Subject: Delivery robot for our hotel fleet

We rent service machines to hotels and want to add a self-driving robot that brings room-service orders to the guest's door, indoors and unattended, riding the lifts on its way. Hotels treat rented machines roughly: suitcases hit them, drinks spill in them and our depots repair them. We need 2,000 a year.

It carries 10 kg in a closed bay of at least 18 litres. Guests, some of them seated, take goods out between 450 and 950 mm above the floor. The door stays locked on the way, opens within 3 seconds and never presses on a hand with more than 50 N. The bay must be easy to wash.

Corridors are narrow. The robot must pass a 550 mm gap beside a parked trolley and turn round within a circle of 800 mm. It may be 600 mm long, 1,050 mm high and 50 kg. It should travel at 1 m/s or more, cross 30 mm gaps at lift doors and climb ramps of 1 in 8, fully loaded. If power fails on a ramp it must stand still, yet one person must be able to push a dead robot away. It must stop by itself before a stair. A stop button has to cut wheels and door without relying on software.

It runs nine hours between charges and uses our existing docks. Their two contacts lie 130 and 166 mm above the floor, one above the other, and give 6 A at up to 29.4 V. Depot staff must be able to change the battery without taking covers off.

We can pay 3,500 euros each, ex works, with tooling spread over three years. The maker moulds plastics and works sheet metal. It has no welding shop, and assembles with hand tools.

---

**1. What the corridor and the ramp ask**

I take 45 kg for the robot and 10 kg for its load, so 55 kg or 540 N.
- A ramp of 1 in 8 pulls with 540 × 0.124 = 67 N. Short ramps are rarely laid as drawn, so I size the running gear for 10 degrees: 94 N.
- The 550 mm gap sets the width. At 465 mm the robot has 42 mm to spare on each side, which it needs for steering. That also limits its stance.

**2. Wheels that keep their grip**

Two driven wheels stand at mid-length, with two castors before and two behind. With drive wheels at the rear castors' place, 165 mm further back, the nose would sweep a circle of about 880 mm, over the limit. With the axle in the middle it is about 575 mm.

Rigidly mounted wheels lose too. At the foot of a 10 degree ramp the castors would hold them 165 × tan 5° = 14 mm off the floor. So each wheel hangs on a trailing arm that moves 15 mm both ways.
- The spring presses with 65 N at 161 mm from the pivot and the wheel sits at 96 mm: 65 × 161 / 96 = 109 N. Some 40 N of wheel and arm make it about 150 N under each tyre.
- The pivot is 49 mm up and 96 mm ahead of the axle, so each newton of thrust adds half a newton of tyre load. Braking takes as much off.
- The arm is milled aluminium on lined bushes and a 12 mm pin.

Hub motors save a gearbox and the width it would take. With a 165 mm tyre, 10 degrees needs 94 × 0.0825 / 2 = 3.9 N m each; the motor is rated at 6.5. At 140 rpm it runs 1.2 m/s. Spring-applied brakes of 6 N m close when power goes. Two handles at the back release them by cable and lock, so a dead robot can be pushed.

Castor wheels of 63 mm sink 3.8 mm into a 30 mm gap. At 60 N a castor, the front pair needs about 65 N to climb out. The wheels are 34 mm wide, as one of 24 mm could drop in lengthwise when the robot turns there. They stand 121 mm from the middle, which leaves them room to swing inside the skirt. Forks this wide bar the way to the plate's screws from below, so these come from above and their nuts from the side.

**3. A door that stays inside the robot**

The mouth is about 255 mm wide and 302 mm high, from 529 to 831 mm above the floor.
- A hinged door would stand out some 255 mm from the cabin's front: over 700 mm in all.
- A rigid shutter that rises needs another 302 mm above the mouth: over 1,130 mm high.

Both break the size limits. A curved leaf of 190 mm radius that turns 105 degrees between bay and shell needs neither.

A worm gearmotor of 0.65 N m drives a 20-tooth pinion in a curved rack, 10.7 : 1. That gives 7 N m, or 7 / 0.19 = 37 N at the leaf's edge, and the current limit holds it there. Moving the light leaf takes a small part of this. The worm locks the door without a brake.

**4. A slot for the eye**

The lidar needs a level view at luggage height. On the front face it would see half a circle; on the roof it would look over suitcases. I part base and cabin by a slot 32 mm high, bridged by four 18 mm posts. The harness crosses in a duct in line with one rear post, so it hides only about 4 degrees more than the post does.

Two range sensors low in the cabin see the floor 495 mm ahead of the front castors. At a friction of 0.4 the tyres brake with about 100 N: 1.21² × 55 / (2 × 100) = 0.40 m, plus 30 mm for delay.

**5. Touching things gently, at this price**

The price pays for one lidar and a bumper that senses from the front only. The skirt slides back 5 mm and frees two switches. A 15 mm foam pad on its nose is meant to take a blow at 0.3 m/s: ½ × 55 × 0.3² = 2.5 J. Over 7 mm of give that is about 360 N on average, for which the foam has yet to be tested.

Two stop buttons in series open a self-holding relay that cuts drive and door and closes the brakes. The one in front is only 161 mm above the floor, where people must stoop, so the other sits 800 mm up on the cabin's back. Each head lies 2 mm inside a cup, so a wall can't press it. A second press lets it out, but only a start from the screen restores power.

**6. Frame without welds**

- The floor plate and the two folded castor bridges are 4 mm steel, low down, where weight helps. One bridge design serves both ends.
- Deck, cabin floor, shelf and roof are 4 mm aluminium. In steel the deck alone would weigh about 3.5 kg more, and two such plates would break the 50 kg limit.
- Twelve turned posts, tapped M6 at both ends, and four sawn profiles join the storeys. Hand tools suffice.

**7. Power and leads**

The docks' 29.4 V suits seven lithium cells in series: 25.2 V × 25 Ah = 630 Wh. At a mean of 60 W that is 10.5 hours, or nine with a reserve. The pack sits between the wheels on a tray that closes a window in the floor plate. It plugs itself onto a floating connector.

Motor leads have a loop for the suspension's travel. The harness rises through the duct and behind the bay liner. Base and cabin use the same control board.

**8. Making it**

- *Injection moulding:* covers, cabin shell, liner, door leaf, skirt, tracks and runners. A thermoformed shell would need 129 grille holes drilled and lugs glued in, every time. Over three years 6,000 sets share the tools. Walls are mostly 3 mm, the shell's 4, with draft for the pull.
- *Laser and brake:* plates and brackets, with threads tapped in jigs. Reamed holes locate the suspension and the door gear.
- *Turning, milling, sawing:* posts and pins; wheel arms; uprights and floor rails.
- *Bought:* hub motors, castors, battery, driver, computer, lidar, camera, display, gearmotor, bearings, switches.

**9. Assembly and service**

1. Screw bridges with their castors, pivot brackets, rails and battery clamp to the floor plate.
2. Pin in the wheel arms; add springs, skirt, keeper and bumper springs.
3. Fit driver, boards and charging block, then the deck with its lidar, and the duct.
4. Slide on the base covers. They come off level, with the cabin in place.
5. Add cabin pan, floor and computer; then the shelf with door drive, door and liner.
6. Fit roof and shell, push the upper stop button into the shell from outside, then fit bezel, back panel, light, top and screen.
7. Push the battery in from below and screw on its tray.

For a new battery, four screws free the tray. The upper stop button reaches in under the roof plate, so it must come out before the shell can be lifted: only silicone holds its cup, and a thin blade under the rim frees it. For washing, the spill tray lifts out through the door.

**10. Check against the brief**

| Target | Verdict |
|---|---|
| 10 kg | frame: met, as even 540 N midway between the shelf's posts gives 540 × 360 / 4 / (215 × 4² / 6) = 85 N/mm², and 6061-T6 yields at about 240; sag of the liner's floor to be tested |
| 18 litres | met, about 21 with the spill tray in |
| Reach 450 to 950 mm | met, 529 to 831 |
| Door locked, 3 s, 50 N | time met, 2.4 s; the worm locks the door now, but once the drive has the clutch named below, only a bolt will; steady push 37 N by calculation, but the first blow on a hand is to be tested; freeing a caught hand is missed |
| Easy to wash | met for the loose tray; for the liner only once its screws are sealed and its open front edge has a lip |
| 550 mm gap, 800 mm circle | met, 465 and about 575 |
| 600 × 1,050 mm | met, 532 × 934 |
| 50 kg | met by estimate, 45; to be weighed with rollers, clutch and bolt |
| 1 m/s | met, 1.2 |
| Suitcase blows | not shown; the 3 mm covers and 4 mm shell must be tested, with blows agreed with the buyer |
| Riding lifts | not shown; the screen's Wi-Fi or 4G can carry calls to the lifts, but the link to their controls must be agreed with the hotels and tested |
| 30 mm gaps | to be tested; by calculation it crosses them straight on, and castor wheels 34 mm wide can't drop in lengthwise when it turns there |
| 1 in 8, and standing without power | met: brakes hold 145 N against 67; tyres need a friction of about 0.25 |
| Pushing a dead robot | met, release handles; up 1 in 8 it takes 67 N and some rolling drag, pushed low down, as the robot tips easily |
| Stop before a stair | met on the level, 430 mm of 495; down ramps and in reverse I hold it to a creep of 0.2 m/s, from which it stops on 1 in 8 within 0.2² × 55 / (2 × (100 - 67)) = 0.03 m; to be tested |
| Stop without software | met |
| Nine hours | met at 60 W by a new, full pack; the mean is to be tested. Once age leaves less than 540 / 630 = 86% it is missed, so a larger pack or a date for changing it must be settled |
| Docks | met, strips at 130 and 166 mm |
| Battery without removing covers | met, but the robot must stand on a stand or lie on its side; 45 kg is too much to lift, so each depot gets a stand with a ramp, open under the tray |
| 3,500 euros | not costed; served by the front-only bumper, shared bridge and board, and passive suspension; parts, labour and tools must be costed before release |

Trade-offs I accept, save where I name a change:
- The narrow stance makes it tippy, and safety against a child's push is missed. I estimate that 67 N at 880 mm overturns it empty; this must be tested. A child can push that hard, so it needs support rollers outside the castors, just clear of the floor, at both ends as well as the sides: forwards it tips over front castors that trail to 165 - 22 = 143 mm from the middle, at 441 × 143 / 880 = 72 N at most. A blow on the upper stop button pushes the same way, and at 800 mm 441 × 143 / 800 = 79 N at most tips it, so hard blows on that button belong in the test. The rollers' place has to be worked out for ramps and sills. Even at the skirt's edge they raise the 67 N to 441 × 232 / 880 = 116 N at most, which an older child can still push, so the test must be repeated with them. The model that follows has neither these rollers nor the door's clutch and bolt named below, and both hold up its release.
- A full-force stop makes it nod, as there are no dampers. Whether the rear castors lift and the tyres lose grip must still be worked out.
- Sides and back have no touch sensing. This stays open: they need contact strips, or the wheels' thrust a limit when it turns or reverses. The bumper suits creeping speed only. At 1.2 m/s a blow carries 40 J, so the base's control board stops the wheels without the computer's help when a front sonar has an echo within 600 mm; stopping takes 430. Until the way is clear it then allows only the creep of 0.2 m/s. Whether the sonars see a child in time has to be tested.
- The worm means that nobody can push the door open by hand, even after a stop. A caught hand would stay caught, so the pinion needs a clutch that slips below 50 N at the leaf's edge, and the shut door a bolt to lock it. The clutch has to carry the drive's 0.65 N m, slip before 50 × 0.19 / 10.7 = 0.89 N m and fit the 12 mm under the pinion; the bolt's place, and what draws it, have to be worked out too.
- The spill tray holds about 0.6 litres when level, and much less on a ramp. What runs over can reach the electronics past the liner's unsealed screws and over its open front edge, so the tray needs a higher rim, the screws need seals and that edge needs a lip before release.

design.py (build123d, millimetres) builds the pieces and their assembly, and ends with product, the parts list, where each made piece names the folder of its shop programs. Part 1 of 4:

FILE: design.py
"""Hotel delivery robot. It drives toward -x; its left side is -y; the origin is on the floor between the drive wheels."""

import functools
import math

from build123d import *


# Mouldings
WALL, SHELL_WALL = 3, 4
RIB = 1.8
DRAFT = 1
SHUT_OFF = 3  # the lean at which cavity and core shut on each other
ROOT_R = WALL / 2  # inside corners
SEAM = 0.6
WELL_D = 9.5  # a well that takes an M4 button head
CLEAR = {2: 2.4, 3: 3.4, 4: 4.5, 5: 5.5, 6: 6.6}  # ISO 273 clearance holes
COARSE_M4 = 4.8  # ISO 273 coarse, where a long moulding meets a drilled plate
PITCH = {2: 0.4, 3: 0.5, 4: 0.7, 5: 0.8, 6: 1}

# Plate and sheet
PLATE = 4  # aluminium
STEEL = 4
THIN = 2
BEND_R = 4
EDGE_BREAK = 0.3  # on the floor plate, which hands meet when the battery is changed
STANDOFF_D, STANDOFF_L = 4.2, 8  # self-clinching, M3

# Plans: half length, half width, and the radii of the ends, the sides and the corners
BASE_PLAN = (255, 229, 520, 700, 150)
CABIN_PLAN = (250, 217, 400, 650, 160)
REAR_RADII = (430, 199)  # of the cabin's sides and corners at the top, where its back is rounder

# Skirt, which is the bumper
GROUND = 28
SKIRT_Z, SKIRT_TOP, SKIRT_OUT, SKIRT_R, SKIRT_FLANGE = GROUND + STEEL, 80, 3.5, 7, 14
BUMP = 5  # travel; the switches let go after 1.3
NOSE, NOSE_R, NOSE_END = 15, 4, -140  # the pad on the skirt's front; it takes a blow at 0.3 m/s in 7, and is then still 6 ahead of the cover
SKIRT_GUIDES = [(x, y) for x in (-128, 128) for y in (-195, 195)]
SHOULDER_D, SHOULDER_L = 8, 4
SKIRT_POST_Z = SKIRT_Z + SHOULDER_L
BUMP_SPRING_Y, BUMP_SPRING_Z, BUMP_SPRING_D, BUMP_WIRE = 25, 58, 11, 1
BUMP_SEAT_X = 253
CATCH_X, CATCH_W, KEEPER_TOP = -241.5, 20, SKIRT_Z + 2 * STEEL  # a tab on the skirt runs in the keeper's window
SKIRT_LEDGE = 4  # the floor plate reaches this far under the skirt's nose, which slides on it
BUMP_SWITCH_X, BUMP_SWITCH_Y = -226, 56

# Base cover
BASE_Z, BASE_TOP, BASE_R = 83, 266, 18
STOP_RISE, STOP_DEEP, STOP_TRAVEL = 39, 47, 5
STOP_Z, CUP_D, CUP_RIM_D, CUP_DEPTH, CUP_WALL = 161, 47, 51, STOP_RISE, 2  # the head lies 2 inside the rim, behind the cover and the end of the skirt's travel
CUP_PORT = CUP_D + 0.2, CUP_RIM_D + 0.6  # the cup's hole and flat seat
SONAR_Z, SONAR_Y, SONAR_D, SONAR_HOLE = 221, 17, 21, 18
STOP_X, SONAR_X = -252, -251.2  # their flat seats
SPLIT_GAP, SPLIT_DRAFT = 0.3, 0.6  # a hairline on each side parts the cover's halves
COVER_SCREWS = [(end * x, side * y) for end in (-1, 1) for x, y in ((25, 192), (205, 75)) for side in (-1, 1)]  # a hexagon key reaches them in the slot
LINING_X, LINING_L, LINING_W = 15, 330, 340
LINING_SCREWS = [(x, y) for x in (-85, 85) for y in (-95, 95)]

# Charging block at the back
BLOCK_X, BLOCK_Z, BLOCK_W, BLOCK_DEPTH, BLOCK_WALL = 255.5, 136, 130, 14, 2.2
BLOCK_LOW, BLOCK_HIGH = -52, 100
POCKET_V, POCKET_W, POCKET_H, POCKET_DEPTH = 70, 108, 44, 28  # the brakes' release handles lie in it, above the strips
PULLS = [(u, POCKET_V) for u in (-26, 26)]
BLOCK_SCREWS = [(u, v) for u in (-52, 52) for v in (-36, 12)]
STRIP_L, STRIP_W, STRIP_T, STRIP_ROWS, STUD_GAP = 90, 15, 3, (30, -6), 60
STUD_L, STUD_NUT, LUG_SHEET, WAVE_T = 18, 3.2, 0.8, 0.5
ROCKER_AT, ROCKER_HOLE, REAR_SONAR_AT = (-20, -33), 23, (20, -33)

# Cabin
CABIN_Z, PAN_R, PAN_TOP, PAN_SEAM = 298, 11, 322, 1.5  # the seam takes up the scatter of shell and frame
LEAN = 1.65  # the cabin narrows upward by this angle
TOP_Z, TOP_TILT, SHOULDER_R, TOP_INSET = 920, 1, 36, 23
FIELD_Z, FIELD_HALF, FIELD_R, FIELD_DRAFT = 503, 154, 42, 0.6  # the dark front
REVEAL_HALF, REVEAL_Z, REVEAL_TOP, REVEAL_DRAFT = 154, 508, 850, 8
MOUTH_HALF, MOUTH_Z, MOUTH_TOP = 129, 528, 832
GRILLE_Z, GRILLE_D, GRILLE_PITCH, GRILLE_COLUMNS, GRILLE_ROWS = 372, 2, 7, 43, 3
ARC_Z, ARC_TOP = 893, 901
PAD_X, PAD_D, PAD_H, PAD_SINK = -24, 304, 8, 0.8
SCREEN_X, SCREEN_W, SCREEN_H = -41, 172, 94
DISPLAY_W, DISPLAY_H, DISPLAY_EAR_Z = 186, 110, -4
DISPLAY_SCREWS = [(SCREEN_X + x, y) for x in (-38, 38) for y in (-100, 100)]
GASKET_T, GASKET_GAP = 1.5, 1  # between the display's shoulder and the pad
HATCH_X, HATCH_L, HATCH_W, HATCH_H, HATCH_R = 155, 156, 46, 11, 20
HATCH_RUN_L, HATCH_RUN_W, HATCH_WALL = 20, 2, 2  # its ends run out into the top
HATCH_GATE_W, HATCH_GATE_SINK = 8, 0.7  # a pocket in its groove takes what is left of its gate
MAGNETS, MAGNET_D, MAGNET_T = [(-11, -41), (11, 41)], 8, 3
BUTTON_Y, BUTTON_D = 25, 16  # a socket of 26 goes onto each nut
BACK_HALF, BACK_TOP, BACK_R = 115, 478, 20  # service panel
HIGH_STOP_AT, HIGH_STOP_TURN, HIGH_STOP_LEAN = (222.5, 46.1, 800), 9.5, 2.7  # the second stop button, square to the cabin's back; its flat seat lies 1.6 deep
GATE_W, GATE_H = 8, 2.6
BACK_SCREWS = [(y, z) for y in (-82, 82) for z in (338, 452)]
SHELL_SCREWS = [(x, s * y) for x, y in ((-60, 158), (80, 152)) for s in (-1, 1)]
TOP_SCREWS = [(HATCH_X, -54), (HATCH_X, 54)]  # under the service cover
TOP_PEGS = [(-128, -50), (-128, 50)]  # push into grommets
TOP_FEET = [(x, s * y) for x, y in ((-70, 128), (60, 105)) for s in (-1, 1)]
BEZEL_SCREWS, LUG_T = [(-168, -128), (-168, 128)], 2.5
TONGUE_W, TONGUE_T, TONGUE_TAPER = 120, 2.4, 5

# Frame
DECK_Z, CABIN_FLOOR_Z, SHELF_Z, ROOF_Z = 246, 305, 491, 868  # undersides
DECK_TOP, CABIN_FLOOR_TOP, SHELF_TOP, ROOF_TOP = (z + PLATE for z in (DECK_Z, CABIN_FLOOR_Z, SHELF_Z, ROOF_Z))
POST_D, POST_THREAD, POST_DRILL, POST_CHAMFER = 16, 15, 20, 0.5
SLOT_POST_D, SLOT_POST_NECK = 18, 12
SLOT_POSTS = [(x, y) for x in (-125, 125) for y in (-150, 150)]
DECK_POST_X, DECK_POST_Y = 152, 174
DECK_POSTS = [(i * DECK_POST_X, j * DECK_POST_Y) for i in (-1, 1) for j in (-1, 1)]
SHELF_POSTS = [(x, s * y) for x, y in ((-110, 180), (105, 174)) for s in (-1, 1)]
UPRIGHT = 20
UPRIGHTS = [(x, s * y) for x, y in ((-34, 145), (158, 100)) for s in (-1, 1)]
DUCT_AT, DUCT_D, DUCT_NECK, DUCT_BORE = (94, 132), 36, 32, 28  # the harness crosses the slot in line with a post, so the lidar sees the dock astern
GROMMET_D, GROMMET_LIP = 10, 1.5  # the small grommets' hole, and the lip of all
RISER_X, RISER_D = 180, 34  # and rises behind the liner

# Drive wheels, each on a trailing arm whose low pivot turns thrust into load on the tyre
TYRE_D, TYRE_W, TRACK = 165, 46, 370
AXLE_Z, AXLE_D, AXLE_FLATS, AXLE_SHOULDER = TYRE_D / 2, 16, 14, 20
BRAKE_D, BRAKE_W = 80, 16
CARRIER_W, CARRIER_H, CLAMP_GAP = 30, 28, 0.5
CARRIER_Y, CARRIER_Z = (TRACK - TYRE_W - CARRIER_W) / 2 - AXLE_SHOULDER, AXLE_Z - AXLE_FLATS / 2 + CLAMP_GAP
CAP_L, CAP_T, CAP_SCREW_X, CAP_THREAD, CAP_DRILL = 48, 10, 15, 17, 22
PIVOT_X, PIVOT_Z, PIVOT_D, PIVOT_L, PIVOT_PLAY, PIVOT_HOLE = -96, 49, 12, 49, 0.05, 12.03
EYE_R, ARM_SLOPE = 11, 31
TAIL_X, TAIL_Z, TAIL_TOP, TAIL_SLOT = 83, 62, 73, (26, 14)
DROOP, RISE = 9, 9  # degrees: the wheel falls 15 at the foot of a ramp of 10 degrees, and rises 15 at its crest
BUSH_D, BUSH_L, BUSH_FLANGE, BUSH_GRIP = 14, 12, 1, 0.05
FORK_X, FORK_L, FORK_TOP, FORK_GAP = -74, 68, 61, CARRIER_W + 2 * BUSH_FLANGE + 0.6  # the pivot bracket
PIVOT_CLIP = FORK_GAP / 2 + STEEL + 0.2  # from the pin's middle to each groove
FORK_SCREWS, FORK_DOWELS = [(x, y) for x in (-23, 23) for y in (-7, 7)], [(-13, 0), (13, 0)]
DOWEL_D, DOWEL_SEAT, DOWEL_POSITION = 4, 3.98, 0.05
DOWEL_HOLES = (4.03, 4.1)  # in the floor plate: the front dowel locates, the rear one only aligns
GUIDE_X, GUIDE_D = 65, 12  # a post that carries spring and buffers; it passes the arm's tail without touching
CARRIERS, PIVOTS, FORKS, GUIDES = ([(x, y) for y in (-CARRIER_Y, CARRIER_Y)] for x in (0, PIVOT_X, FORK_X, GUIDE_X))
BUFFER_T, BUFFER_BORE = 3, 11.6  # stretched over the post
SPRING_D, SPRING_WIRE, SPRING_L, SPRING_FREE, SPRING_COILS = 30, 2.5, 80, 114, 10  # 65 N, which gives 150 N under a tyre at rest and 65 N at full droop
SEAT_D, SEAT_T, SEAT_L, SEAT_PILOT, SLEEVE_D, SLEEVE_BORE = 34, 4, 50, 24, 20, 12.2
SEAT_Z = TAIL_TOP + SPRING_L
CLIP_GROOVE_D, CLIP_GROOVE_W, CLIP_T = 9, 1.15, 1.1  # DIN 6799

# Castors and their bridges
CASTOR_X, CASTOR_Y, CASTOR_H, CASTOR_D, CASTOR_W, CASTOR_TRAIL, CASTOR_PLATE, CASTOR_HOLES = 165, 121, 85, 63, 34, 22, 60, 46  # the wheels are wider than the gap at a lift door
CASTORS = [(x, y) for x in (-CASTOR_X, CASTOR_X) for y in (-CASTOR_Y, CASTOR_Y)]
CASTOR_SWING = 60  # with room for the skirt to go on ahead of its place
BRIDGE_IN, BRIDGE_OUT, BRIDGE_FOOT, BRIDGE_HALF, BRIDGE_TAB = 105, 211, 23, 98, 40
BRIDGE_NOTCH, BRIDGE_ARM = 70, (TRACK + TYRE_W) / 2 + 3
FLOOR_HALF, FLOOR_NECK = 148, 62
BRIDGE_TOP = CASTOR_H + STEEL
BRIDGE_FEET = [(BRIDGE_IN - 15, y) for y in (-80, 0, 80)] + [(BRIDGE_OUT + 15, y) for y in (-12, 12)]

# Battery and electrics
BATTERY_L, BATTERY_W, BATTERY_H = 150, 160, 130
BATTERY_Z = SKIRT_Z  # on its tray, which closes a window in the floor plate from below
TRAY_LIP, TRAY_LIP_W, TRAY_EAR_W, TRAY_EAR_Y, TRAY_L = 28, 32, 20, 30, 196
TRAY_SCREWS = [(end * BRIDGE_FEET[0][0], side * TRAY_EAR_Y) for end in (-1, 1) for side in (-1, 1)]
RAIL_L, RAIL_W, RAIL_H, RAIL_SCREW_X, BATTERY_POST_X = 160, 20, 10, 70, 30
RAIL_Y, RAIL_TOP = (BATTERY_W + RAIL_W) / 2 + 1, SKIRT_Z + RAIL_H
FOAM_T, CLAMP_L, CLAMP_W = 3, 84, 202
SOCKET_X, SOCKET_L, SOCKET_W, SOCKET_GRIP, SOCKET_HOLES = 58, 64, 14, 10, 82  # the connector that the pack plugs itself onto
CLAMP_Z = BATTERY_Z + BATTERY_H + FOAM_T
SOCKET_SCREWS = [(SOCKET_X, side * SOCKET_HOLES / 2) for side in (-1, 1)]
BATTERY_POSTS, RAIL_SCREWS = ([(end * x, side * RAIL_Y) for end in (-1, 1) for side in (-1, 1)] for x in (BATTERY_POST_X, RAIL_SCREW_X))
BOARD_T = 1.6
POWER_X, POWER_L, POWER_W = -158, 80, 130
CONTROL_L, CONTROL_W, BOARD_EDGE = 74, 104, 5
POWER_PLUGS = {"inlet": (31, -44, 90), "base": (32, 22, 90), "cabin": (14, 56, 0), "relay": (16, -57, 0), "stop": (-33, -46, 90), "lidar": (-35, -25, 90),
               "brakes": (-18, 57, 0), "release": (-35, 44, 90), "high stop": (-35, 30, 90), "dock": (35, -10, 90)}  # place and angle
CONTROL_PLUGS = {"supply": (29, 33, 90), "can in": (30, -33, -90), "can out": (30, -20, 90), "motor": (15, 45, 0), "sonars": (-30, 20, 90),
                 "switch 1": (-30, -35, 90), "switch 2": (-30, 35, 90), "switch 3": (-30, -24, 90), "fan": (19, -45, 0), "lamp": (-19, -45, 0), "light": (-19, 45, 0),
                 "link": (-31, -4, 90), "drops": (-6, -26, 0), "rear sonar": (14, -27, 0)}
DOOR_BOARD = (-70, -95)
DRIVER_X, DRIVER_L, DRIVER_W, DRIVER_HOLES = 158, 90, 150, (60, 140)
FUSE_AT, RELAY_AT, FUSE_HOLES = (123, -113), (123, 113), 56
DROPS = [(x, y) for x in (-223, 223) for y in (-90, 90)]  # look straight down at both ends, for creeping and reversing
DROP_HOLES, DROP_L, DROP_H, DROP_EAR = 28, 20, 12, 2
STAIR_L, STAIR_W, STAIR_H = 16, 44, 15  # two range sensors in the cabin pan see the floor 495 before the front castors, outside their track
STAIR_TOE, STAIR_INSET, STAIR_NOTCH, STAIR_WINDOW = 15, 56, 11, (28, 50, 30)  # the window's near and far edge from the bracket, and its width
LIDAR_X, LIDAR_W, LIDAR_D, LIDAR_H, LIDAR_HOLES = -132, 60, 52, 44, 50
COMPUTER_X, COMPUTER_L, COMPUTER_W, COMPUTER_H, COMPUTER_HOLES = 35, 110, 150, 46, (80, 164)
SPEAKER_AT, SPEAKER_CUT, SPEAKER_HOLES = (-150, 0), 46, 42
INLET_AT, INLET = (-70, 95), 64
FAN_WALL_X, FAN_WALL_W, FAN_WALL_TOP, FAN_Z, FAN, FAN_T, FAN_HOLES = 215, 190, 466, 400, 60, 25, 50
FAN_FEET = [(FAN_WALL_X - 21, y) for y in (-70, 70)]
CAMERA_L, CAMERA_W, CAMERA_H, CAMERA_HOLES, CAMERA_TILT = 16, 60, 17, 36, 35  # looks down, and sees the floor from 450 ahead
PERCH_X, PERCH_W, PERCH_FOOT, PERCH_FLANGE, PERCH_HOLE, PERCH_SLOT = -201.5, 48, 22, 21, 15.5, 8  # the camera bracket, from the corner of its bend
PERCH_SCREWS = [(PERCH_X + PERCH_HOLE, side * CAMERA_HOLES / 2) for side in (-1, 1)]
WINDOW_Z, WINDOW_W, WINDOW_H, WINDOW_T, WINDOW_LAP = 866, 66, 22, 1.5, 2.5
LIGHT_CENTRE, LIGHT_R0, LIGHT_R1, LIGHT_ANGLE, LIGHT_POST = 64, 250, 320, 45, 25
LIGHT_INSET, LIGHT_HALF = 26, 153  # the board's edge follows the arc's band from end to end
LIGHT_Z = ROOF_Z + LIGHT_POST
LIGHT_SCREWS = [(LIGHT_CENTRE - (LIGHT_R0 + 7) * math.cos(math.radians(a)), (LIGHT_R0 + 7) * math.sin(math.radians(a))) for a in (-21, 0, 21)]
LIGHT_PLUG_R, LIGHT_PLUG_ANGLE = LIGHT_R0 + 4.5, 10

# Door
DOOR_X, DOOR_R, LEAF_T, LEAF_ANGLE = -34, 190, 3, 47
DOOR_TRAVEL, DOOR_GAP = 105, 2.5
TRACK_R, TRACK_H, GROOVE_W, TRACK_EAR_R, TRACK_EARS = 174, 11.5, 13.2, 158, (-80, -18, 18, 80)
ROLLER_ANGLE, ROLLER_D, ROLLER_W, ROLLER_BOSS = 40, 13, 5, 1  # bearing 624
DOOR_BUFFER_D = 14  # squeezed into the groove's ends
TRACK_ANGLE = ROLLER_ANGLE + DOOR_TRAVEL / 2 + math.degrees((ROLLER_D + DOOR_BUFFER_D) / 2 / TRACK_R)
RUNNER_LIFT, RUNNER_T, RUNNER_H, RUNNER_IN = 12, 3.2, 21, 163
LEAF_Z, LEAF_TOP = SHELF_TOP + RUNNER_LIFT, ROOF_Z - RUNNER_LIFT - 1
LEAF_SCREW_Z, LEAF_SCREWS = 14, (-44, -15, 15, 44)
LEAF_RELIEF = 4  # the leaf ends short of the runners' webs, and so clears their gates
MODULE, PINION_TEETH, RACK_TEETH, RACK_COUNT, TOOTH_W = 1.5, 20, 214, 67, 8
BACKLASH, DEDENDUM = 0.5, 1.4 * MODULE  # room for the nylon rack to swell
PINION_R, PINION_ANGLE = MODULE * (RACK_TEETH - PINION_TEETH) / 2, DOOR_TRAVEL / 2
PINION_PHASE = -PINION_ANGLE * RACK_TEETH / PINION_TEETH
SHAFT_D, SHAFT_FLAT, SHAFT_L, SHAFT_GRIP = 8, 7, 27, 0.08
MOTOR_BOSS, MOTOR_PILOT, TRACK_PEG, TRACK_PILOT, TRACK_PEGS = 13, 13.1, 4, 4.1, (-70, 0, 70)  # two reamed pilots hold the gear's centres
GEARBOX_SCREWS = [(x, y) for x in (-35, 13) for y in (-15, 15)]
CAM_ANGLE, CAM_R = 38, 186.8  # works the end switches
SWITCH_HOLES, SWITCH_T, SWITCH_PRESSED, LEVER_HINGE, LEVER_LIFT, LEVER_SWING = 9.5, 6.4, 8.7, (-8.6, 7.6), 12.5, 10.5
SWITCH_SET, SWITCH_PLATE_T = 4.5, 3  # wide holes let each switch be set 1.2 either way
LEAD_HOLE = (-24.5, -4)  # in the shelf, beside each switch
LINER_BACK, LINER_W, LINER_H, LINER_L, LINER_R, LINER_LEG = 100, 256, 290, 325, 25, 35  # 22 litres
LINER_LEGS = [(x, s * y) for x, y in ((-150, 45), (45, 70)) for s in (-1, 1)]
LAMP_UP, LAMP_HOLE = 245, 22
BAY_FLOOR = SHELF_TOP + LINER_LEG + WALL
SPILL_BACK, SPILL_HALF, SPILL_R, SPILL_DEPTH, SPILL_WALL, SPILL_FOOT, SPILL_FLARE = 92, 119, 183, 10, 2.5, 3, 30  # a tray of 0.6 litres

# Frames of the sub-assemblies
TOP = Location((0, 0, TOP_Z), (0, -TOP_TILT, 0))
DOOR = Location((DOOR_X, 0, 0), (0, 0, 180))
BLOCK = Plane((BLOCK_X, 0, BLOCK_Z), (0, 1, 0), (1, 0, 0)).location
LINER = Plane((LINER_BACK, 0, SHELF_TOP + LINER_LEG), (0, -1, 0), Vector(-1, 0, 0).rotate(Axis.Y, DRAFT)).location
DOOR_MOTOR = DOOR * Rot(0, 0, PINION_ANGLE) * Pos(PINION_R, 0, SHELF_Z)
DOOR_SWITCHES = [DOOR * Rot(0, 0, CAM_ANGLE) * Pos(CAM_R + SWITCH_PRESSED, 7, SHELF_TOP + SWITCH_T) * Rot(0, 0, -90) * Rot(180, 0, 0),
                 DOOR * Rot(0, 0, CAM_ANGLE + DOOR_TRAVEL) * Pos(CAM_R + SWITCH_PRESSED, -7, SHELF_TOP) * Rot(0, 0, 90)]
BUMP_SWITCHES = [Location((BUMP_SWITCH_X, y, KEEPER_TOP), (0, 0, -90)) for y in (-BUMP_SWITCH_Y, BUMP_SWITCH_Y)]
PERCH = Pos(PERCH_X, 0, ROOF_TOP)
ON_PERCH = Rot(0, -CAMERA_TILT, 0) * Plane((0, 0, PERCH_HOLE), (0, -1, 0), (-1, 0, 0)).location
CAMERA = PERCH * ON_PERCH
FLIP = Rot(180, 0, 0)
UP, DOWN = (Align.CENTER, Align.CENTER, Align.MIN), (Align.CENTER, Align.CENTER, Align.MAX)


# ---------------------------------------------------------------- shapes that many pieces use

def tan(degrees):
    return math.tan(math.radians(degrees))


def polar(radius, degrees):
    return radius * math.cos(math.radians(degrees)), radius * math.sin(math.radians(degrees))


def grid(centre, along_x, along_y):
    return [(centre[0] + i * along_x / 2, centre[1] + j * along_y / 2) for i in (-1, 1) for j in (-1, 1)]


def spot(frame, *point):
    """A point of a frame, in the product."""
    return tuple((frame * Pos(*point)).position)


def outline(corners, closed=True):
    """A wire through corners (u, v), or (u, v, radius) where the corner is rounded."""
    points, ends, edges = [Vector(c[0], c[1]) for c in corners], [], []
    for k, (point, corner) in enumerate(zip(points, corners)):
        if len(corner) == 2:
            ends.append((point, None, point))
            continue
        back, on = ((points[i % len(points)] - point).normalized() for i in (k - 1, k + 1))
        half, radius = math.radians(back.get_angle(on)) / 2, corner[2]
        leg = radius / math.tan(half)
        ends.append((point + back * leg, point + (back + on).normalized() * (radius / math.sin(half) - radius), point + on * leg))
    for k, (start, middle, stop) in enumerate(ends):
        following = ends[(k + 1) % len(ends)][0]
        if middle is not None:
            edges.append(Edge.make_three_point_arc(start, middle, stop))
        if (closed or k < len(ends) - 1) and (following - stop).length > 1e-6:
            edges.append(Edge.make_line(stop, following))
    return Wire(edges)


def oblong(length, width, radius, centre=(0, 0)):
    return [(centre[0] + i * length / 2, centre[1] + j * width / 2, radius)[:3 if radius else 2] for i, j in ((-1, -1), (1, -1), (1, 1), (-1, 1))]


def prism(shape, start, stop, draft=0, plane=Plane.XY):
    """Corners or a face, extruded from one height over the plane to another, narrowing by the draft."""
    face = shape if isinstance(shape, Face) else Face(outline(shape))
    face, way = face if face.normal_at().Z > 0 else -face, (0, 0, abs(stop - start))
    solid = Solid.extrude_taper(face, way, draft) if draft else Solid.extrude(face, way)
    return plane.location * Pos(0, 0, start) * (solid if stop > start else solid.mirror(Plane.XY))


def rib(corners, plane):
    """A rib in an upright plane, thinning upward."""
    heights = [corner[1] for corner in corners]
    wedge = prism(oblong(1000, RIB, 0), min(heights) - 1, max(heights) + 1, 0.55, Plane(plane.origin, plane.x_dir))
    return prism(corners, -RIB, RIB, plane=plane) & wedge


def turned(rows, angle=360):
    """Rows (radius, z), revolved about z; a sector lies evenly about +x."""
    solid = Solid.revolve(Plane.XZ * Face(outline(rows)), angle, Axis.Z)
    return solid if angle == 360 else solid.rotate(Axis.Z, -angle / 2)


def peg(d, start, stop, draft=0):
    """A round boss or pin along z, d across at its start; a negative draft widens it."""
    return turned([(0, start), (d / 2, start), (d / 2 - abs(stop - start) * tan(draft), stop), (0, stop)])


def well(depth, draft=DRAFT):
    """The outside of a screw well that stands on z = 0."""
    return peg(WELL_D + 4, 0, depth, -draft)


def well_bore(depth, draft=DRAFT, hole=CLEAR[4]):
    return turned([(0, 0), (hole / 2, 0), (hole / 2 + WALL * tan(draft), WALL), (WELL_D / 2, WALL), (WELL_D / 2 + depth * tan(draft), depth + WALL), (0, depth + WALL)])


def holes(d, places):
    """Round holes in the sketch in hand."""
    with Locations(*[p[:2] for p in places]):
        Circle(d / 2, mode=Mode.SUBTRACT)


def edges_at(part, z):
    """The edges that lie level at that height."""
    return part.edges().filter_by(lambda edge: all(abs((edge @ t).Z - z) < 1e-3 for t in (0, 0.5, 1)))


def plan_arcs(plan):
    """The eight tangent arcs of a rounded square with bulging sides: centre, radius, from and to."""
    half_l, half_w, end_r, side_r, corner_r = plan
    end, side = Vector(half_l - end_r, 0), Vector(0, half_w - side_r)
    span, to_end, to_side = (side - end).length, end_r - corner_r, side_r - corner_r
    swing = math.degrees(math.acos((span**2 + to_end**2 - to_side**2) / (2 * span * to_end)))
    corner = end + (side - end).normalized().rotate(Axis.Z, swing) * to_end
    first, second = ((corner - centre).get_angle(Vector(1, 0)) for centre in (end, side))
    arcs = [(end, end_r, -first, first), (corner, corner_r, first, second), (side, side_r, second, 180 - second), (Vector(-corner.X, corner.Y), corner_r, 180 - second, 180 - first)]
    return arcs + [(-centre, radius, start + 180, stop + 180) for centre, radius, start, stop in arcs]


def arc_wire(arcs, offset):
    return Wire([Edge.make_circle(radius + offset, Plane(centre), start, stop) for centre, radius, start, stop in arcs])


def plan_face(plan, offset):
    return Face(arc_wire(plan_arcs(plan), offset))


def body(plan, rows):
    """The solid that a profile of rows (offset from the plan, z, radius) sweeps out round the plan."""
    faces = [Pos(0, 0, z) * plan_face(plan, offset) for offset, z in (rows[0], rows[-1])]
    for centre, radius, start, stop in plan_arcs(plan):
        out = Vector(*polar(1, start))
        section = Plane(centre + out * radius, out, out.cross(Vector(0, 0, 1)))
        faces += [Face.revolve(section * edge, stop - start, Axis(centre, (0, 0, 1))) for edge in outline(rows, False).edges()]
    return Solid(Shell(faces)).fix()


def folded(path, thickness, plane, width):
    """Sheet whose middle runs along the path, with square bends, as wide to both sides of the plane."""
    points, left, right = [Vector(*p) for p in path], [], []
    ways = [(b - a).normalized() for a, b in zip(points, points[1:])]
    for k, point in enumerate(points):
        near = ways[max(k - 1, 0):k + 1]
        shift = sum((Vector(-w.Y, w.X) for w in near), Vector()) * thickness / 2
        for side, row in ((1, left), (-1, right)):
            radius = [BEND_R + thickness * (near[0].cross(near[1]).Z * side < 0)] if len(near) == 2 else []
            row.append((*tuple(point + shift * side)[:2], *radius))
    return prism(left + right[::-1], -width / 2, width / 2, plane=plane)


def involute_teeth(teeth, angles, root, tip, thickness):
    """The edges of 20 degree teeth at those angles, from the first root to the last."""
    pitch = MODULE * teeth / 2
    base = pitch * math.cos(math.radians(20))

    def unrolled(radius):
        pressure = math.acos(min(base / radius, 1))
        return math.tan(pressure) - pressure

    flank = [(r, math.degrees(thickness / 2 / pitch + unrolled(pitch) - unrolled(r))) for r in (root, pitch, tip)]
    flanks = [[polar(r, angle - side * half) for r, half in flank[::side]] for angle in angles for side in (1, -1)]
    edges = [Edge.make_three_point_arc(*flanks[0])]
    for before, points in zip(flanks, flanks[1:]):
        edges += [Edge.make_line(before[-1], points[0]), Edge.make_three_point_arc(*points)]
    return edges


# ---------------------------------------------------------------- the skin

def lean(z):
    return -(z - CABIN_Z) * tan(LEAN)


@functools.cache
def skirt_skin(inset=0):
    foot, top = SKIRT_Z + inset, SKIRT_TOP + inset
    return body(BASE_PLAN, [(-40, foot), (SKIRT_OUT - inset - (SKIRT_TOP - SKIRT_Z) * tan(DRAFT), foot, SKIRT_R - inset), (SKIRT_OUT - inset, top)])


@functools.cache
def base_skin(inset=0):
    return body(BASE_PLAN, [(-inset, BASE_Z - inset), (-inset - (BASE_TOP - BASE_Z) * tan(DRAFT), BASE_TOP - inset, BASE_R - inset), (-40, BASE_TOP - inset)])


@functools.cache
def pan_skin(inset=0):
    rim = lean(PAN_TOP) - inset
    return body(CABIN_PLAN, [(-40, CABIN_Z + inset), (rim - (PAN_TOP - CABIN_Z) * tan(DRAFT), CABIN_Z + inset, PAN_R - inset), (rim, PAN_TOP + inset)])


def cabin_section(z, offset):
    """The cabin's plan at a height."""
    arcs, share = plan_arcs(CABIN_PLAN), (z - PAN_TOP) / (TOP_Z - PAN_TOP)
    side_r, corner_r = (low + (high - low) * share for low, high in zip(CABIN_PLAN[3:], REAR_RADII))
    first, second = arcs[1][2:]
    side = Vector(0, CABIN_PLAN[1] - side_r)
    corner = side + polar(side_r - corner_r, second)
    end = Vector(corner.X - corner.Y / tan(first), 0)
    right = [(corner, corner_r, first, second), (side, side_r, second, 90), (*arcs[2][:2], 90, 180 - second), arcs[3]]
    left = [(Vector(centre.X, -centre.Y), radius, 360 - stop, 360 - start) for centre, radius, start, stop in right[::-1]]
    return arc_wire([(end, corner_r + (corner - end).length, -first, first), *right, arcs[4], *left], lean(z) + offset)


def cabin_taper(inset, low, high):
    return Solid.make_loft([Pos(0, 0, z) * cabin_section(z, -inset) for z in (low, (low + high) / 2, high)])


@functools.cache
def cabin_skin(inset=0):
    """The cabin's tapering body, with its sloping top and round shoulders."""
    with BuildPart() as skin:
        add(cabin_taper(inset, PAN_TOP + PAN_SEAM - inset, TOP_Z + 20))
        split(bisect_by=Plane(TOP).offset(-inset), keep=Keep.BOTTOM)
        fillet(skin.faces().sort_by(Axis.Z)[-1].edges(), SHOULDER_R - inset)
    return skin.part.solid()


def field(gap=0, draft=0):
    """The notch for the dark front."""
    top = TOP_Z + 40
    low, high = FIELD_HALF - gap, FIELD_HALF - gap + (top - FIELD_Z) * tan(FIELD_DRAFT)
    corners = [(-low, FIELD_Z + gap, FIELD_R - gap), (low, FIELD_Z + gap, FIELD_R - gap), (high, top), (-high, top)]
    return prism(corners, -155 if draft else -90, -270, draft, Plane.YZ)


def crown(gap=0, draft=SHUT_OFF):
    """The opening between the white shoulders."""
    return Solid.make_loft([Pos(0, 0, z) * cabin_section(TOP_Z, (z - TOP_Z + 4) * tan(draft) - TOP_INSET - gap) for z in (ARC_Z, TOP_Z + 30)], ruled=True)


def back_notch(gap=0):
    return prism([(-BACK_HALF - 3 + gap, CABIN_Z), (BACK_HALF + 3 - gap, CABIN_Z), (BACK_HALF - gap, BACK_TOP - gap, BACK_R), (-BACK_HALF + gap, BACK_TOP - gap, BACK_R)], 180, 270, plane=Plane.YZ)


def facing_front(x, y, z):
    return Plane((x, y, z), (0, -1, 0), (-1, 0, 0)).location


def facing_back(x, y, z):
    return Plane((x, y, z), (0, 1, 0), (1, 0, 0)).location


def stair_perch(side):
    centre, radius = plan_arcs(CABIN_PLAN)[4 - side][:2]
    return Pos(centre) * Rot(0, 0, -side * STAIR_TOE) * Pos(STAIR_INSET - radius, 0)


STAIR_PERCHES = [stair_perch(side) for side in (-1, 1)]
STAIR_SCREWS = [spot(perch, PERCH_HOLE, side * CAMERA_HOLES / 2) for perch in STAIR_PERCHES for side in (-1, 1)]
STOP = facing_front(STOP_X, 0, STOP_Z)
HIGH_STOP = Pos(*HIGH_STOP_AT) * Rot(0, 0, HIGH_STOP_TURN) * Rot(0, -HIGH_STOP_LEAN, 0) * facing_back(0, 0, 0)
SONARS = [facing_front(SONAR_X, y, SONAR_Z) for y in (-SONAR_Y, SONAR_Y)]
REAR_SONAR = BLOCK * Pos(*REAR_SONAR_AT)


def make_skirt():
    with BuildPart() as skirt:
        add(skirt_skin())
        add(skirt_skin(WALL), mode=Mode.SUBTRACT)
        with BuildSketch(Plane.XY.offset(SKIRT_Z)):  # the flange, with lugs for the guide screws and tongues for the switches
            add(plan_face(BASE_PLAN, -SKIRT_FLANGE))
            with Locations(*[(x - BUMP / 2, y) for x, y in CASTORS]):
                Circle(CASTOR_SWING + BUMP / 2)
            add(plan_face(BASE_PLAN, -5.5), mode=Mode.INTERSECT)
            with Locations(*[(x, y + math.copysign(6, y)) for x, y in SKIRT_GUIDES]):
                RectangleRounded(36, 40, 6, mode=Mode.SUBTRACT)
            with Locations(*[(BUMP_SWITCH_X - 2, y) for y in (-BUMP_SWITCH_Y, BUMP_SWITCH_Y)]):
                RectangleRounded(30, 26, 2, mode=Mode.SUBTRACT)
            with Locations((-BRIDGE_OUT - BRIDGE_FOOT - BUMP, 0)):  # a blow ends with this edge flat against the bridge's foot
                Rectangle(5, 2 * BUMP_SWITCH_Y, align=(Align.MAX, Align.CENTER), mode=Mode.SUBTRACT)
            for x, y in SKIRT_GUIDES:  # slots with 1 to spare all round, for shrinkage
                with Locations((x - BUMP / 2, y)):
                    RectangleRounded(SHOULDER_D + BUMP + 2, SHOULDER_D + 2, SHOULDER_D / 2 - 0.2)
        extrude(amount=WALL, mode=Mode.SUBTRACT)
        add(prism(oblong(WALL, CATCH_W, 0, (CATCH_X, 0)), SKIRT_Z + WALL, KEEPER_TOP + 2, 0.55))
        for y in (-BUMP_SWITCH_Y, BUMP_SWITCH_Y):  # a lip holds each lever down, and a blow takes it away from the switch
            add(prism(oblong(2, 22, 0, (BUMP_SWITCH_X + SWITCH_PRESSED + 0.9, y)), SKIRT_Z + WALL, KEEPER_TOP + SWITCH_T, DRAFT))
        for y in (-BUMP_SPRING_Y, BUMP_SPRING_Y):  # a seat between two ribs for each spring
            add(prism(oblong(3, RIB, 0, (-BUMP_SEAT_X - 1.35, y)), SKIRT_Z + WALL, BUMP_SPRING_Z + 6, 0.55))
            for side in (-1, 1):
                add(prism(oblong(10, 2, 0, (-BUMP_SEAT_X + 2.5, y + side * (BUMP_SPRING_D / 2 + 1.1))), SKIRT_Z + WALL - 0.5, BUMP_SPRING_Z + 7, 0.55))
    return skirt.part


def make_bumper_pad():
    """Skinned polyurethane, foamed onto the skirt's flame-treated wall."""
    foot = SKIRT_Z + SKIRT_R
    rows = [(-40, foot), (SKIRT_OUT - (SKIRT_TOP - foot) * tan(DRAFT), foot, NOSE_R), (SKIRT_OUT, SKIRT_TOP, NOSE_R), (-40, SKIRT_TOP)]
    with BuildPart() as pad:
        add(Pos(-NOSE, 0) * body(BASE_PLAN, rows))
        split(bisect_by=Plane.YZ.offset(NOSE_END), keep=Keep.BOTTOM)
        add(skirt_skin(), mode=Mode.SUBTRACT)
    return pad.part


def seated_hole(place, hole, seat):
    """A hole with a flat seat round it."""
    return place * turned([(0, -5), (hole / 2, -5), (hole / 2, 0), (seat / 2, 0), (seat / 2 + 2, 80), (0, 80)])


def base_ports():
    """Holes with flat seats for the button cup and the two sonars."""
    return [seated_hole(STOP, *CUP_PORT)] + [seated_hole(place, SONAR_HOLE, SONAR_D + 0.6) for place in SONARS]


def block_notch():
    half, top = BLOCK_W / 2 + SEAM, BLOCK_Z + BLOCK_HIGH + SEAM
    return prism([(-half - 1.2, BASE_Z - 5), (half + 1.2, BASE_Z - 5), (half, top, 10), (-half, top, 10)], 230, 270, plane=Plane.YZ)


def lining_outline(gap=0):
    return oblong(LINING_L + 2 * gap, LINING_W + 2 * gap, 18 + gap, (LINING_X, 0))


def cover_side(end, gap=SPLIT_GAP / 2):
    """All that lies before (-1) or behind (1) the seam of the base cover."""
    seam = [(end * gap + ((BASE_Z + BASE_TOP) / 2 - z) * tan(SPLIT_DRAFT), z) for z in (0, 400)]
    return prism([*seam, (end * 400, 400), (end * 400, 0)], -400, 400, plane=Plane.XZ)


def cover_wells(end):
    return [Pos(x, y, DECK_TOP) for x, y in COVER_SCREWS if x * end > 0]


def cover_half(end, openings):
    """Slides off level, with the cabin in place."""
    with BuildPart() as cover:
        add(base_skin())
        add(base_skin(WALL), mode=Mode.SUBTRACT)
        add(cover_side(end), mode=Mode.INTERSECT)
        add(prism(lining_outline(SEAM), DECK_TOP, CABIN_Z), mode=Mode.SUBTRACT)
        with Locations(*cover_wells(end)):
            add(well(BASE_TOP - WALL - DECK_TOP + 1))
            add(well_bore(20, hole=COARSE_M4), mode=Mode.SUBTRACT)
        add(openings, mode=Mode.SUBTRACT)
    return cover.part


def make_front_cover():
    return cover_half(-1, [*base_ports(), Pos(LIDAR_X, 0) * peg(LIDAR_D + 3, DECK_TOP, CABIN_Z)])


def make_rear_cover():
    return cover_half(1, [block_notch()])


def make_slot_lining():
    under = BASE_TOP - WALL
    with BuildPart() as lining:
        with BuildSketch(Plane.XY.offset(under)):
            add(Face(outline(lining_outline())))
            holes(SLOT_POST_D + 2, SLOT_POSTS)
            holes(DUCT_D + 2, [DUCT_AT])
            with Locations((LIDAR_X - 25, 0)):  # the lidar slides out forward
                SlotCenterToCenter(50, LIDAR_D + 3, mode=Mode.SUBTRACT)
        extrude(amount=WALL)
        for side in (-1, 1):  # ribs
            add(prism(oblong(LINING_L - 20, RIB, 0, (LINING_X, side * 55)), under, under - 8, 0.5))
            add(prism(oblong(RIB, LINING_W - 20, 0, (side * 60, 0)), under, under - 8, 0.5))
        with Locations(*[(x, y, DECK_TOP) for x, y in LINING_SCREWS]):
            add(well(under - DECK_TOP + 1))
            add(well_bore(20, hole=COARSE_M4), mode=Mode.SUBTRACT)
    return lining.part


def make_button_cup():
    r, floor = CUP_D / 2, -CUP_DEPTH
    foot = r - CUP_DEPTH * tan(DRAFT)
    with BuildPart() as cup:  # hole 22.3 to IEC 60947-5-1
        add(turned([(11.15, floor - CUP_WALL), (foot, floor - CUP_WALL, 3), (r, -3), (r, 0), (CUP_RIM_D / 2, 0), (CUP_RIM_D / 2 - 0.04, CUP_WALL, 1),
                    (r - CUP_WALL, CUP_WALL, 2), (foot - CUP_WALL, floor, 1), (11.15, floor)]))
    return cup.part


def block_outline(inset=0):
    return oblong(BLOCK_W - 2 * inset, BLOCK_HIGH - BLOCK_LOW - 2 * inset, 10 - inset, (0, (BLOCK_LOW + BLOCK_HIGH) / 2))


def block_pocket(wall=0):
    with BuildPart(mode=Mode.PRIVATE) as pocket:
        add(prism(oblong(POCKET_W + 2 * wall, POCKET_H + 2 * wall, 6 + wall, (0, POCKET_V)), 0, -POCKET_DEPTH - wall, DRAFT))
        fillet(edges_at(pocket, -POCKET_DEPTH - wall), BLOCK_WALL / 2 + wall)
    return pocket.part


def make_charging_block():
    reach = BLOCK_X - BRIDGE_OUT - STEEL
    with BuildPart() as block:
        add(prism(block_outline(), -BLOCK_DEPTH, 0, DRAFT))
        fillet(block.faces().sort_by(Axis.Z)[-1].edges(), 3)
        add(prism(block_outline(BLOCK_WALL), -BLOCK_DEPTH, -BLOCK_WALL, DRAFT), mode=Mode.SUBTRACT)
        add(block_pocket(BLOCK_WALL))
        add(block_pocket(), mode=Mode.SUBTRACT)
        fillet(block.faces().sort_by(Axis.Z)[-1].inner_wires().edges(), 1.5 * BLOCK_WALL)
        with Locations(*PULLS):
            Hole(PULL_THREAD / 2 + 0.1)
        with Locations(*[(u, v, -reach) for u, v in BLOCK_SCREWS]):
            add(well(reach - 1))
            add(well_bore(reach), mode=Mode.SUBTRACT)
        fillet(edges_at(block, -BLOCK_WALL), BLOCK_WALL / 2)
        with BuildSketch():  # a bead round each strip
            with Locations(*[(0, v) for v in STRIP_ROWS]):
                SlotOverall(STRIP_L + 4, STRIP_W + 4)
                SlotOverall(STRIP_L + 0.6, STRIP_W + 0.6, mode=Mode.SUBTRACT)
        extrude(amount=1)
        with Locations(*[(u, v) for u in (-STUD_GAP / 2, STUD_GAP / 2) for v in STRIP_ROWS]):
            Hole(CLEAR[4] / 2)
        with Locations(ROCKER_AT):
            Hole(ROCKER_HOLE / 2)
        with Locations(REAR_SONAR_AT):
            Hole(SONAR_HOLE / 2)
    return block.part


def make_cabin_pan():
    floor = CABIN_Z + WALL
    with BuildPart() as pan:
        add(pan_skin())
        add(pan_skin(WALL), mode=Mode.SUBTRACT)
        edge = lean(PAN_TOP) - SHELL_WALL
        finger = [(edge - 9, floor - 1), (edge - 4, floor - 0.5), (edge + 2, floor + 5), (edge + 2, PAN_TOP - 0.5), (edge - 0.3, PAN_TOP - 0.5), (edge - 0.6, PAN_TOP + 6), (edge - 3, PAN_TOP + 10), (edge - 7, PAN_TOP + 10)]
        for centre, radius, start, stop in plan_arcs(CABIN_PLAN):  # fingers that lead the shell's rim in and centre it
            for share in (0.2, 0.8):
                out = Vector(*polar(1, start + (stop - start) * share))
                add(rib(finger, Plane(centre + out * radius, out, out.cross(Vector(0, 0, 1)))))
        for y in (-45, 45):  # ribs that bear on the cabin floor
            add(prism(oblong(440, RIB, 0, (0, y)), floor, CABIN_FLOOR_Z, DRAFT))
        add(prism(oblong(RIB, 380, 0, (30, 0)), floor, CABIN_FLOOR_Z, DRAFT))
        with Locations(*SLOT_POSTS):
            add(peg(SLOT_POST_NECK + 6, floor, CABIN_FLOOR_Z, DRAFT))
            add(peg(SLOT_POST_NECK + 1.2, CABIN_Z, CABIN_FLOOR_Z, -DRAFT), mode=Mode.SUBTRACT)
        with BuildSketch(Plane.XY.offset(CABIN_Z)):  # harness, speaker grille and air inlet
            with Locations(DUCT_AT):
                Circle(DUCT_D / 2 + SEAM)
            with Locations(SPEAKER_AT, INLET_AT), GridLocations(0, 7, 1, 7):
                SlotOverall(48, 3.5)
        extrude(amount=WALL, mode=Mode.SUBTRACT)
        near, far, width = STAIR_WINDOW
        with Locations(*STAIR_PERCHES):  # the stair sensors look out underneath
            add(prism(oblong(far - near, width, 3, (-(near + far) / 2, 0)), CABIN_Z, CABIN_FLOOR_Z, 3), mode=Mode.SUBTRACT)
    return pan.part


def shell_lugs():
    """Four wells on twin ribs under the shoulders."""
    lugs = []
    for x, y in SHELL_SCREWS:
        ribs = [prism(oblong(2.4, 50, 0, (x + dx, y + math.copysign(26, y))), TOP_Z + 6, ROOF_TOP + 1, 0.5) for dx in (-5.6, 5.6)]
        lugs.append((Pos(x, y, ROOF_TOP) * well(ARC_Z - ROOF_TOP)).fuse(*ribs) & cabin_skin(WALL / 2))
    return lugs


def shell_back():
    return cabin_section(BACK_TOP, 0).bounding_box().max.X


def grille():
    """The band of small holes low on the cabin's front, for air and the voice."""
    hole = peg(GRILLE_D, 0, -50)
    return [facing_front(-CABIN_PLAN[0] - 10, 0, GRILLE_Z) * place * hole for place in GridLocations(GRILLE_PITCH, GRILLE_PITCH, GRILLE_COLUMNS, GRILLE_ROWS).local_locations]


def make_cabin_shell():
    with BuildPart() as shell:
        add(cabin_skin())
        add(cabin_skin(SHELL_WALL), mode=Mode.SUBTRACT)
        add(shell_lugs())
        for notch in (field(), crown(), back_notch(), grille(), seated_hole(HIGH_STOP, *CUP_PORT)):
            add(notch, mode=Mode.SUBTRACT)
        with Locations(*[(x, y, ROOF_TOP) for x, y in SHELL_SCREWS]):
            add(well_bore(25, hole=COARSE_M4), mode=Mode.SUBTRACT)
        with Locations((shell_back() - 0.3, 0, BACK_TOP)):  # a flat where the gate is cut off
            Box(1, GATE_W, GATE_H, align=UP)
    return shell.part


def make_back_panel():
    with BuildPart() as panel:
        add(cabin_skin() & back_notch(SEAM))
        add(cabin_skin(WALL), mode=Mode.SUBTRACT)
        for y, z in BACK_SCREWS:
            add(facing_back(FAN_WALL_X, y, z) * well(35) & cabin_skin(WALL / 2))
            add(facing_back(FAN_WALL_X, y, z) * well_bore(40), mode=Mode.SUBTRACT)
        with BuildSketch(Plane.YZ.offset(FAN_WALL_X)):  # the fan's outlet
            with Locations((0, FAN_Z)), GridLocations(0, 8, 1, 9):
                SlotOverall(84, 4)
        extrude(amount=50, mode=Mode.SUBTRACT)
    return panel.part


def opening(half, low, high, radius, draft):
    return prism([(-half, low, radius), (half, low, radius), (half, high, radius - 14), (-half, high, radius - 14)], -255, -150, draft, Plane.YZ)


def reveal(wall=0):
    """The recess that runs from the skin in to the frame round the door."""
    with BuildPart(mode=Mode.PRIVATE) as recess:
        add(opening(REVEAL_HALF + wall, REVEAL_Z - wall, REVEAL_TOP + wall, 44 + wall, REVEAL_DRAFT))
        add(door_room(DOOR_R + DOOR_GAP + WALL - wall), mode=Mode.SUBTRACT)
        fillet(recess.edges(Select.NEW), ROOT_R + wall)
    return recess.part


def door_room(radius):
    return Pos(DOOR_X, 0, 0) * peg(2 * radius, SHELF_Z, ROOF_Z)


def camera_eye(more=0):
    return prism(oblong(WINDOW_W + 2 * more, WINDOW_H + 2 * more, 4 + more, (0, WINDOW_Z)), -260, -220, plane=Plane.YZ)


def make_camera_window():
    """Black to the eye and clear to infrared, flush in the bezel."""
    with BuildPart() as window:
        add(cabin_skin() & camera_eye(WINDOW_LAP - 0.2))
        add(cabin_skin(WINDOW_T), mode=Mode.SUBTRACT)
        split(bisect_by=Plane.XY.offset(WINDOW_Z + WINDOW_H / 2 + WINDOW_LAP - SEAM), keep=Keep.BOTTOM)  # room for what is left of the gate
    return window.part


def bezel_tongue(low, high, before=0):
    """Hooks down between the shell's sill and the shelf."""
    face = -SHELL_WALL - 0.3
    centre, radius = plan_arcs(CABIN_PLAN)[4][:2]
    rows = [(radius + lean(z) + offset, z) for z, offset in ((low, face - TONGUE_T), (low, face + before), (high, face + before), (high, face - TONGUE_T))]
    plan = [(-240 + x, side * (TONGUE_W / 2 - x * tan(TONGUE_TAPER))) for x, side in ((-30, -1), (30, -1), (30, 1), (-30, 1))]
    return Pos(centre) * Rot(0, 0, 180) * turned(rows, 24) & prism(plan, low - 1, high + 1)


def bezel_lug(x, y):
    side = [(x - 61, ROOF_TOP - 0.5), (x + 9, ROOF_TOP + 0.15), (x + 9, ROOF_TOP + LUG_T - 0.1), (x - 61, ROOF_TOP + LUG_T + 0.55)]
    plan = [(x - 60, y - 9), (x + 8, y - 7, 5), (x + 8, y + 7, 5), (x - 60, y + 9)]
    return prism(plan, ROOF_Z, ROOF_TOP + 5) & prism(side, -200, 200, plane=Plane.XZ) & cabin_skin(WALL / 2)

def make_door_bezel():
    with BuildPart() as inside:
        add(cabin_skin(WALL))
        add(reveal(WALL), mode=Mode.SUBTRACT)
        fillet(inside.edges(Select.NEW), ROOT_R / 2)
    with BuildPart() as bezel:
        add(cabin_skin() & field(SEAM - 0.3, 0.55))
        split(bisect_by=Plane.XY.offset(ARC_Z - 0.3), keep=Keep.BOTTOM)
        add(reveal(), mode=Mode.SUBTRACT)
        add(inside.part - bezel_tongue(SHELF_Z, REVEAL_Z, 2), mode=Mode.SUBTRACT)
        add(bezel_tongue(SHELF_Z, FIELD_Z + 2))
        for hollow in (opening(MOUTH_HALF, MOUTH_Z, MOUTH_TOP, 32, DRAFT), camera_eye(), camera_eye(WINDOW_LAP) - cabin_skin(WINDOW_T)):
            add(hollow, mode=Mode.SUBTRACT)
        for x, y in BEZEL_SCREWS:  # lugs that lie on the roof plate
            add(bezel_lug(x, y))
            add(Pos(x, y) * peg(CLEAR[3], ROOF_Z, ROOF_TOP + 5), mode=Mode.SUBTRACT)
    return bezel.part


def light_sector(low, high):
    return Pos(LIGHT_CENTRE, 0, 0) * Rot(0, 0, 180) * turned([(LIGHT_R0, low), (LIGHT_R1, low), (LIGHT_R1, high), (LIGHT_R0, high)], 2 * LIGHT_ANGLE)


def make_light_arc():
    guide = ARC_TOP - 2.5
    with BuildPart() as hollow:
        add(cabin_skin(WALL))
        split(bisect_by=Plane.XY.offset(guide), keep=Keep.BOTTOM)
        fillet(edges_at(hollow, guide), ROOT_R)
    with BuildPart() as arc:
        add(cabin_skin() & field(SEAM))
        add(light_sector(ARC_Z, ARC_TOP), mode=Mode.INTERSECT)
        add(hollow.part, mode=Mode.SUBTRACT)  # leaves the band that the LEDs face, and a flange over them
        with Locations(*LIGHT_SCREWS):
            add(peg(7, guide, LIGHT_Z + BOARD_T, DRAFT))
            fillet(edges_at(arc, guide).filter_by(lambda edge: edge.is_closed), ROOT_R / 2)
            add(peg(CLEAR[3], LIGHT_Z, ARC_TOP), mode=Mode.SUBTRACT)
        with Locations(Pos(LIGHT_CENTRE, 0, ARC_TOP) * Rot(0, 0, 180 - LIGHT_PLUG_ANGLE) * Pos(LIGHT_R0, 0)):  # room for the plug
            Box(26, 16, 10, mode=Mode.SUBTRACT)
    return arc.part


def top_patch():
    """What of the skin is the black top: the crown, and the brow over the light arc."""
    half = FIELD_HALF - SEAM + (ARC_TOP - FIELD_Z) * tan(FIELD_DRAFT)
    return prism(oblong(180, 2 * half, 0, (-180, 0)), ARC_TOP + 0.3, TOP_Z + 20, DRAFT).fuse(crown(SEAM + 0.2, 0))


def on_roof(x, y, lift=0):
    """A place on the roof plate, in the frame of the sloping top."""
    return TOP.inverse() * Pos(x, y, ROOF_TOP + lift)


def top_bores():
    draft = TOP_TILT + DRAFT
    hollow = peg(WELL_D, WALL, 70, -draft)
    return ([on_roof(x, y) * well_bore(70, draft) for x, y in TOP_SCREWS] + [on_roof(x, y) * hollow for x, y in TOP_FEET]
            + [on_roof(x, y, GROMMET_LIP) * hollow.fuse(peg(3.4, WALL, -6, draft)) for x, y in TOP_PEGS])


def hatch_plan(z, inset):
    """The service cover's outline at a height, so far inside its sloping skin."""
    width, length = (size - 2 * (run * z + inset * math.hypot(run, HATCH_H)) / HATCH_H for size, run in ((HATCH_W, HATCH_RUN_W), (HATCH_L, HATCH_RUN_L)))
    return Face(outline(oblong(width, length, HATCH_R - (HATCH_W - width) / 2)))


def make_top_cover():
    """In the frame of the sloping top."""
    with BuildPart() as cover:
        add(TOP.inverse() * ((cabin_skin() - cabin_skin(WALL)) & top_patch()))
        for x, y in TOP_SCREWS + TOP_FEET:
            add((on_roof(x, y) * well(70, TOP_TILT + DRAFT)).split(Plane.XY.offset(-1), Keep.BOTTOM))
        for x, y in TOP_PEGS:
            add((on_roof(x, y, GROMMET_LIP) * well(70, TOP_TILT + DRAFT)).split(Plane.XY.offset(-1), Keep.BOTTOM))
            add(on_roof(x, y, GROMMET_LIP) * turned([(0, 0), (3.5, 0), (3.3, -7), (2.5, -9), (0, -9)]))
        add(top_bores(), mode=Mode.SUBTRACT)
        for x, length in ((-108, 270), (30, 300), (118, 220)):  # ribs
            add(prism(oblong(RIB, length, 0, (x, 0)), -WALL, -WALL - 8, 0.5))
        with BuildSketch():  # grooves that locate the screen pad and the service cover
            with Locations((PAD_X, 0)):
                Circle(PAD_D / 2 + 0.6)
                Circle(PAD_D / 2 - WALL - 0.6, mode=Mode.SUBTRACT)
            with Locations((HATCH_X, 0)):
                add(hatch_plan(0, -0.3))
                add(hatch_plan(0, HATCH_WALL + 0.3), mode=Mode.SUBTRACT)
        extrude(amount=-PAD_SINK, mode=Mode.SUBTRACT)
        with Locations((HATCH_X + HATCH_W / 2 + 0.3, 0, -PAD_SINK)):
            Box(HATCH_WALL, HATCH_GATE_W, HATCH_GATE_SINK, align=(Align.MAX, Align.CENTER, Align.MAX), mode=Mode.SUBTRACT)
        with BuildSketch():  # display, two buttons and the service port
            with Locations((SCREEN_X, 0)):
                RectangleRounded(DISPLAY_H + 6, DISPLAY_W + 30, 8)
            with Locations((HATCH_X, 0)), GridLocations(0, BUTTON_Y, 1, 3):
                Circle(BUTTON_D / 2 + 0.1)
        extrude(amount=-WALL, mode=Mode.SUBTRACT)
        with Locations((HATCH_X, 0)), Locations(*MAGNETS):
            add(peg(MAGNET_D + 4, -WALL, -MAGNET_T - 1.5, DRAFT))
            add(peg(MAGNET_D + 0.25, -MAGNET_T, 0), mode=Mode.SUBTRACT)
    return cover.part


def make_screen_pad():
    r, under = PAD_D / 2, PAD_H - WALL
    with BuildPart() as pad:
        with Locations((PAD_X, 0)):
            add(turned([(0, PAD_H), (r - 0.16, PAD_H, 5), (r, -PAD_SINK), (r - WALL, -PAD_SINK), (r - WALL - 0.3, under, 2), (0, under)]))
        add(prism(oblong(SCREEN_H + SEAM, SCREEN_W + SEAM, 2, (SCREEN_X, 0)), under, PAD_H), mode=Mode.SUBTRACT)
        with Locations((SCREEN_X, 0)), GridLocations(DISPLAY_H + RIB + SEAM, 0, 2, 1):  # ribs keep the window's long edges down on the gasket
            add(prism(oblong(RIB, DISPLAY_W + 10, 0), under, DISPLAY_EAR_Z, 0.55))
        with Locations(*DISPLAY_SCREWS):
            add(peg(6.4, under, DISPLAY_EAR_Z, 0.5))
            add(peg(2.4, DISPLAY_EAR_Z, under + 0.5, 0.55), mode=Mode.SUBTRACT)
    return pad.part


GASKET_EDGES = [oblong(DISPLAY_H - 1, DISPLAY_W - 1, 3), oblong(SCREEN_H + 0.2, SCREEN_W + 0.2, 2)]


def make_screen_gasket():
    """Closed-cell foam with adhesive on both faces, squeezed by a third: it seals the glass all round."""
    with BuildPart() as gasket:
        with BuildSketch():
            add(Face(outline(GASKET_EDGES[0])))
            add(Face(outline(GASKET_EDGES[1])), mode=Mode.SUBTRACT)
        extrude(amount=GASKET_T)
    return gasket.part


def service_skin(inset=0):
    with BuildPart() as skin:
        loft([Pos(0, 0, z) * hatch_plan(z, inset) for z in (0, HATCH_H - inset)], ruled=True)
        fillet(skin.faces().sort_by(Axis.Z)[-1].edges(), 7 - inset)
        add(prism(hatch_plan(0, inset), -PAD_SINK, 0))
    return skin.part


def make_service_cover():
    core, ceiling = (MAGNET_D - 1) / 2, HATCH_H - HATCH_WALL
    with BuildPart() as inside:
        add(service_skin(HATCH_WALL))
        fillet(edges_at(inside, 0), HATCH_WALL / 2)
    with BuildPart() as cover:
        add(service_skin())
        add(inside.part, mode=Mode.SUBTRACT)
        with Locations(*MAGNETS):
            add(peg(MAGNET_D + 2.8, 0, HATCH_H - 1.5, -DRAFT))
            add(peg(MAGNET_D + 0.25, 0, MAGNET_T, DRAFT), mode=Mode.SUBTRACT)
            add(turned([(0, MAGNET_T), (core, MAGNET_T), (core - 0.1, ceiling, HATCH_WALL / 4), (0, ceiling)]), mode=Mode.SUBTRACT)
    return cover.part


def liner_skin(inset=0):
    """In the liner's frame: z runs from its back to its mouth."""
    grown = 2 * (LINER_L + inset) * tan(DRAFT) - 2 * inset
    with BuildPart() as skin:
        add(prism(oblong(LINER_W + grown, LINER_H + grown, LINER_R + 8 - inset, (0, LINER_H / 2)), LINER_L + inset, inset, DRAFT))
        fillet(skin.faces().sort_by(Axis.Z)[0].edges(), LINER_R - inset)
    return skin.part


def make_cargo_liner():
    with BuildPart() as liner:
        add(liner_skin())
        add(liner_skin(WALL), mode=Mode.SUBTRACT)
        add(LINER.inverse() * door_room(DOOR_R - LEAF_T - DOOR_GAP), mode=Mode.INTERSECT)
        add(Pos(0, LAMP_UP) * peg(LAMP_HOLE, 0, WALL), mode=Mode.SUBTRACT)
        for x, y in LINER_LEGS:
            add(LINER.inverse() * Pos(x, y, SHELF_TOP + LINER_LEG) * peg(CLEAR[5], -1, WALL + 1), mode=Mode.SUBTRACT)
    return liner.part
